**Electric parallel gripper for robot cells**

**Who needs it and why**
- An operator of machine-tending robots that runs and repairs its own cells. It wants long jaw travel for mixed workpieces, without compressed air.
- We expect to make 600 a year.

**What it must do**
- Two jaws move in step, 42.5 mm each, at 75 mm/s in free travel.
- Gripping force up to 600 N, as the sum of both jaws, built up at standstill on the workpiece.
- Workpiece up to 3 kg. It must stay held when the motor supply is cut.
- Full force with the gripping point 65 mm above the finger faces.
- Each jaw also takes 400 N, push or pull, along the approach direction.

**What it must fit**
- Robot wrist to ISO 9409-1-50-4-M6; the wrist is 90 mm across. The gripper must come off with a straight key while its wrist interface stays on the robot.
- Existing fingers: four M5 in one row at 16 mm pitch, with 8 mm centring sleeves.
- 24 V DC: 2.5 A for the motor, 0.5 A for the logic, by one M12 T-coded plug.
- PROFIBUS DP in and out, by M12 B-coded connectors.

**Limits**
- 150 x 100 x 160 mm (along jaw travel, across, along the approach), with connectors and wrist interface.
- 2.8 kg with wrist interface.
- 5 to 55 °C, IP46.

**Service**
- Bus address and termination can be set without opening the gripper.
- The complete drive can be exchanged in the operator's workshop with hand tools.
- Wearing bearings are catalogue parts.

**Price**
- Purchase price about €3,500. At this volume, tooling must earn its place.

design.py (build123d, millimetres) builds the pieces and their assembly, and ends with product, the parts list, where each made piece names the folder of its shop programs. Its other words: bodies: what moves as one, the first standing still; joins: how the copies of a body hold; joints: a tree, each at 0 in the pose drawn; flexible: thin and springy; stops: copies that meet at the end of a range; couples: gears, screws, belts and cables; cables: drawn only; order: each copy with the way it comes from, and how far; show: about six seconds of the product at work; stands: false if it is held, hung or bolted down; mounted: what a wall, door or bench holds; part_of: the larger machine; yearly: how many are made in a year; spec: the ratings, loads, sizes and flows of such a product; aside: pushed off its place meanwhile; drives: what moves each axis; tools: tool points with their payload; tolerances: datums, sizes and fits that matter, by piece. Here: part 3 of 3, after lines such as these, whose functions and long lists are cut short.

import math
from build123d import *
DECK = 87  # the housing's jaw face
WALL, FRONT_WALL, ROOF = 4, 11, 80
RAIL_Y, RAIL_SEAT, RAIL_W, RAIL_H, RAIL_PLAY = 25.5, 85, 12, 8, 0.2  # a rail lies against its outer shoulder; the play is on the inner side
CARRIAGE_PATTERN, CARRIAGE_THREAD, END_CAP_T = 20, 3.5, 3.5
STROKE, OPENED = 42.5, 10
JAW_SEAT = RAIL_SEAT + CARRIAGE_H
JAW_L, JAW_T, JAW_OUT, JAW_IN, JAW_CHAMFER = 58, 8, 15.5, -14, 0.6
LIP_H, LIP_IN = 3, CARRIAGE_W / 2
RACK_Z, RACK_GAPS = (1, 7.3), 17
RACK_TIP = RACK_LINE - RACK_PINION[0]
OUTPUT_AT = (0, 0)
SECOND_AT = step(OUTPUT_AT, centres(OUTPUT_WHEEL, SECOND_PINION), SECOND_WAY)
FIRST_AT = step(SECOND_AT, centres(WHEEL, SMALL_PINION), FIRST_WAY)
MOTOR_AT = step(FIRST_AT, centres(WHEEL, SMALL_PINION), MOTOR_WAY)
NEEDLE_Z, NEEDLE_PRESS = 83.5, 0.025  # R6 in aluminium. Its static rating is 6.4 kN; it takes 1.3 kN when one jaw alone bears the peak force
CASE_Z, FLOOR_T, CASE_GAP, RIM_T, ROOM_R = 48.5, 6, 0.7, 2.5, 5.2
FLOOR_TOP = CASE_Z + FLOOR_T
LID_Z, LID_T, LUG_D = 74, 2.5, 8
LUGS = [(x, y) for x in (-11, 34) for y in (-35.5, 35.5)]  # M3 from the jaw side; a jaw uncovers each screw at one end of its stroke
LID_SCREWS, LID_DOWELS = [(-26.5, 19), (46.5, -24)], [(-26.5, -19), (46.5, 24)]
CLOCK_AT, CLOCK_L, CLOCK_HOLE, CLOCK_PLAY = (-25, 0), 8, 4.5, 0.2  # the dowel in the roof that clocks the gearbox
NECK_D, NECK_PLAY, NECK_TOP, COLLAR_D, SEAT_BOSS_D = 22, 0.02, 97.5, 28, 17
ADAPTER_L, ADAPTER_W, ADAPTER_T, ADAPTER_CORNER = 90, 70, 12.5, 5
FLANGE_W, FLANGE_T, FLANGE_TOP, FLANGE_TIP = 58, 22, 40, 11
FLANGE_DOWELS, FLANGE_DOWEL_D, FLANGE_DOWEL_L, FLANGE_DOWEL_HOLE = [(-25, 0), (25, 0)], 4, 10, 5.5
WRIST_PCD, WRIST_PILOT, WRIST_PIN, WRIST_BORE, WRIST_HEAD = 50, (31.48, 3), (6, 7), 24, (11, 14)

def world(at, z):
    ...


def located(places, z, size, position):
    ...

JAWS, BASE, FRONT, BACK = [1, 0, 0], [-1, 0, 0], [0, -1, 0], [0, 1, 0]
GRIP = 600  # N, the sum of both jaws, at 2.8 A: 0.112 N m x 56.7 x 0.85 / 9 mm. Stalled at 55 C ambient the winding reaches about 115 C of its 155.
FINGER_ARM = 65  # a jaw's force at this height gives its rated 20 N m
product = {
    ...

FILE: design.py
    "tolerances": {
        "Housing": {"general": "ISO 2768-mK", "datums": [[0, LUGS[1][1], ROOF], [*OUTPUT_AT, DECK - 2], [*CLOCK_AT, ROOF + 2]],
                    "features": [{"at": [*OUTPUT_AT, DECK - 2], "size": "H7"}, *located([CLOCK_AT], ROOF + 2, "H7", 0.05),
                                 *[{"at": [0, side * y, z], "place": 0.02} for side in (-1, 1) for y, z in ((RAIL_Y, RAIL_SEAT), (RAIL_Y + RAIL_W / 2, RAIL_SEAT + 1))]]},
        "Jaw": {"general": "ISO 2768-mK", "datums": [[0, CARRIAGE_PATTERN / 2, 0], [0, LIP_IN, -LIP_H / 2]], "features": [{"at": [math.pi / 2, RACK_TIP, sum(RACK_Z) / 2], "place": 0.02}]},  # the rack is cut from the lip
        "Gear case": {"general": "ISO 2768-mK", "datums": [[LUGS[3][0] + 3.5, LUGS[3][1], LID_Z], [*OUTPUT_AT, FLOOR_TOP - 2], [*LID_DOWELS[0], LID_Z - 2]],
                      "features": [*located(LID_DOWELS, LID_Z - 2, "H7", 0.02), *located([FIRST_AT, SECOND_AT], FLOOR_TOP - 2, "H7", 0.03), *located([MOTOR_AT], CASE_Z + 2, "H7", 0.03)]},
        "Gear lid": {"general": "ISO 2768-mK", "datums": [[LUGS[3][0] + 3.5, LUGS[3][1], LID_Z], [*OUTPUT_AT, NEEDLE_Z], [*LID_DOWELS[0], LID_Z + 2]],
                     "features": [*located(LID_DOWELS, LID_Z + 2, "H7", 0.02), *located([FIRST_AT, SECOND_AT], LID_Z + 2, "JS7", 0.03), *located([((NECK_D - NECK_PLAY) / 2, 0)], DECK - 2, "js7", 0.03)]},
        "Adapter plate": {"general": "ISO 2768-mK", "datums": [[0, 0, -ADAPTER_T], [*FLANGE_DOWELS[0], 2 - ADAPTER_T]], "features": located(FLANGE_DOWELS, 2 - ADAPTER_T, "H7", 0.02)},
        "Wrist flange": {"general": "ISO 2768-mK", "datums": [[0, WRIST_PCD / 2, FLANGE_T], [*FLANGE_DOWELS[0], FLANGE_T - 2]], "features": located(FLANGE_DOWELS, FLANGE_T - 2, "H7", 0.02)},
    },
    "stands": False,
    "mounted": ["Wrist flange-1"],
    "part_of": "robot arm",
    # IP46 holds only with a cover on the service window. This unit has none, so the window and the two threads beside it are open.
    "spec": {"grams": 2210, "ip": 46, "volts": 24, "watts": 72, "ambient": 55, "celsius": [5, 55], "mates": [["Wrist flange-1", "PCD 50"]],
             "loads": [{"on": "Jaw-1", "newtons": 400, "way": BASE}, {"on": "Jaw-2", "newtons": 400, "way": JAWS}, {"joint": "pinion", "newton_metres": 5.4},
                       {"on": "Jaw-1", "newtons": GRIP / 2, "way": BACK, "at": world((OPENED, RAIL_Y), JAW_SEAT + JAW_T + FINGER_ARM)}]},
}
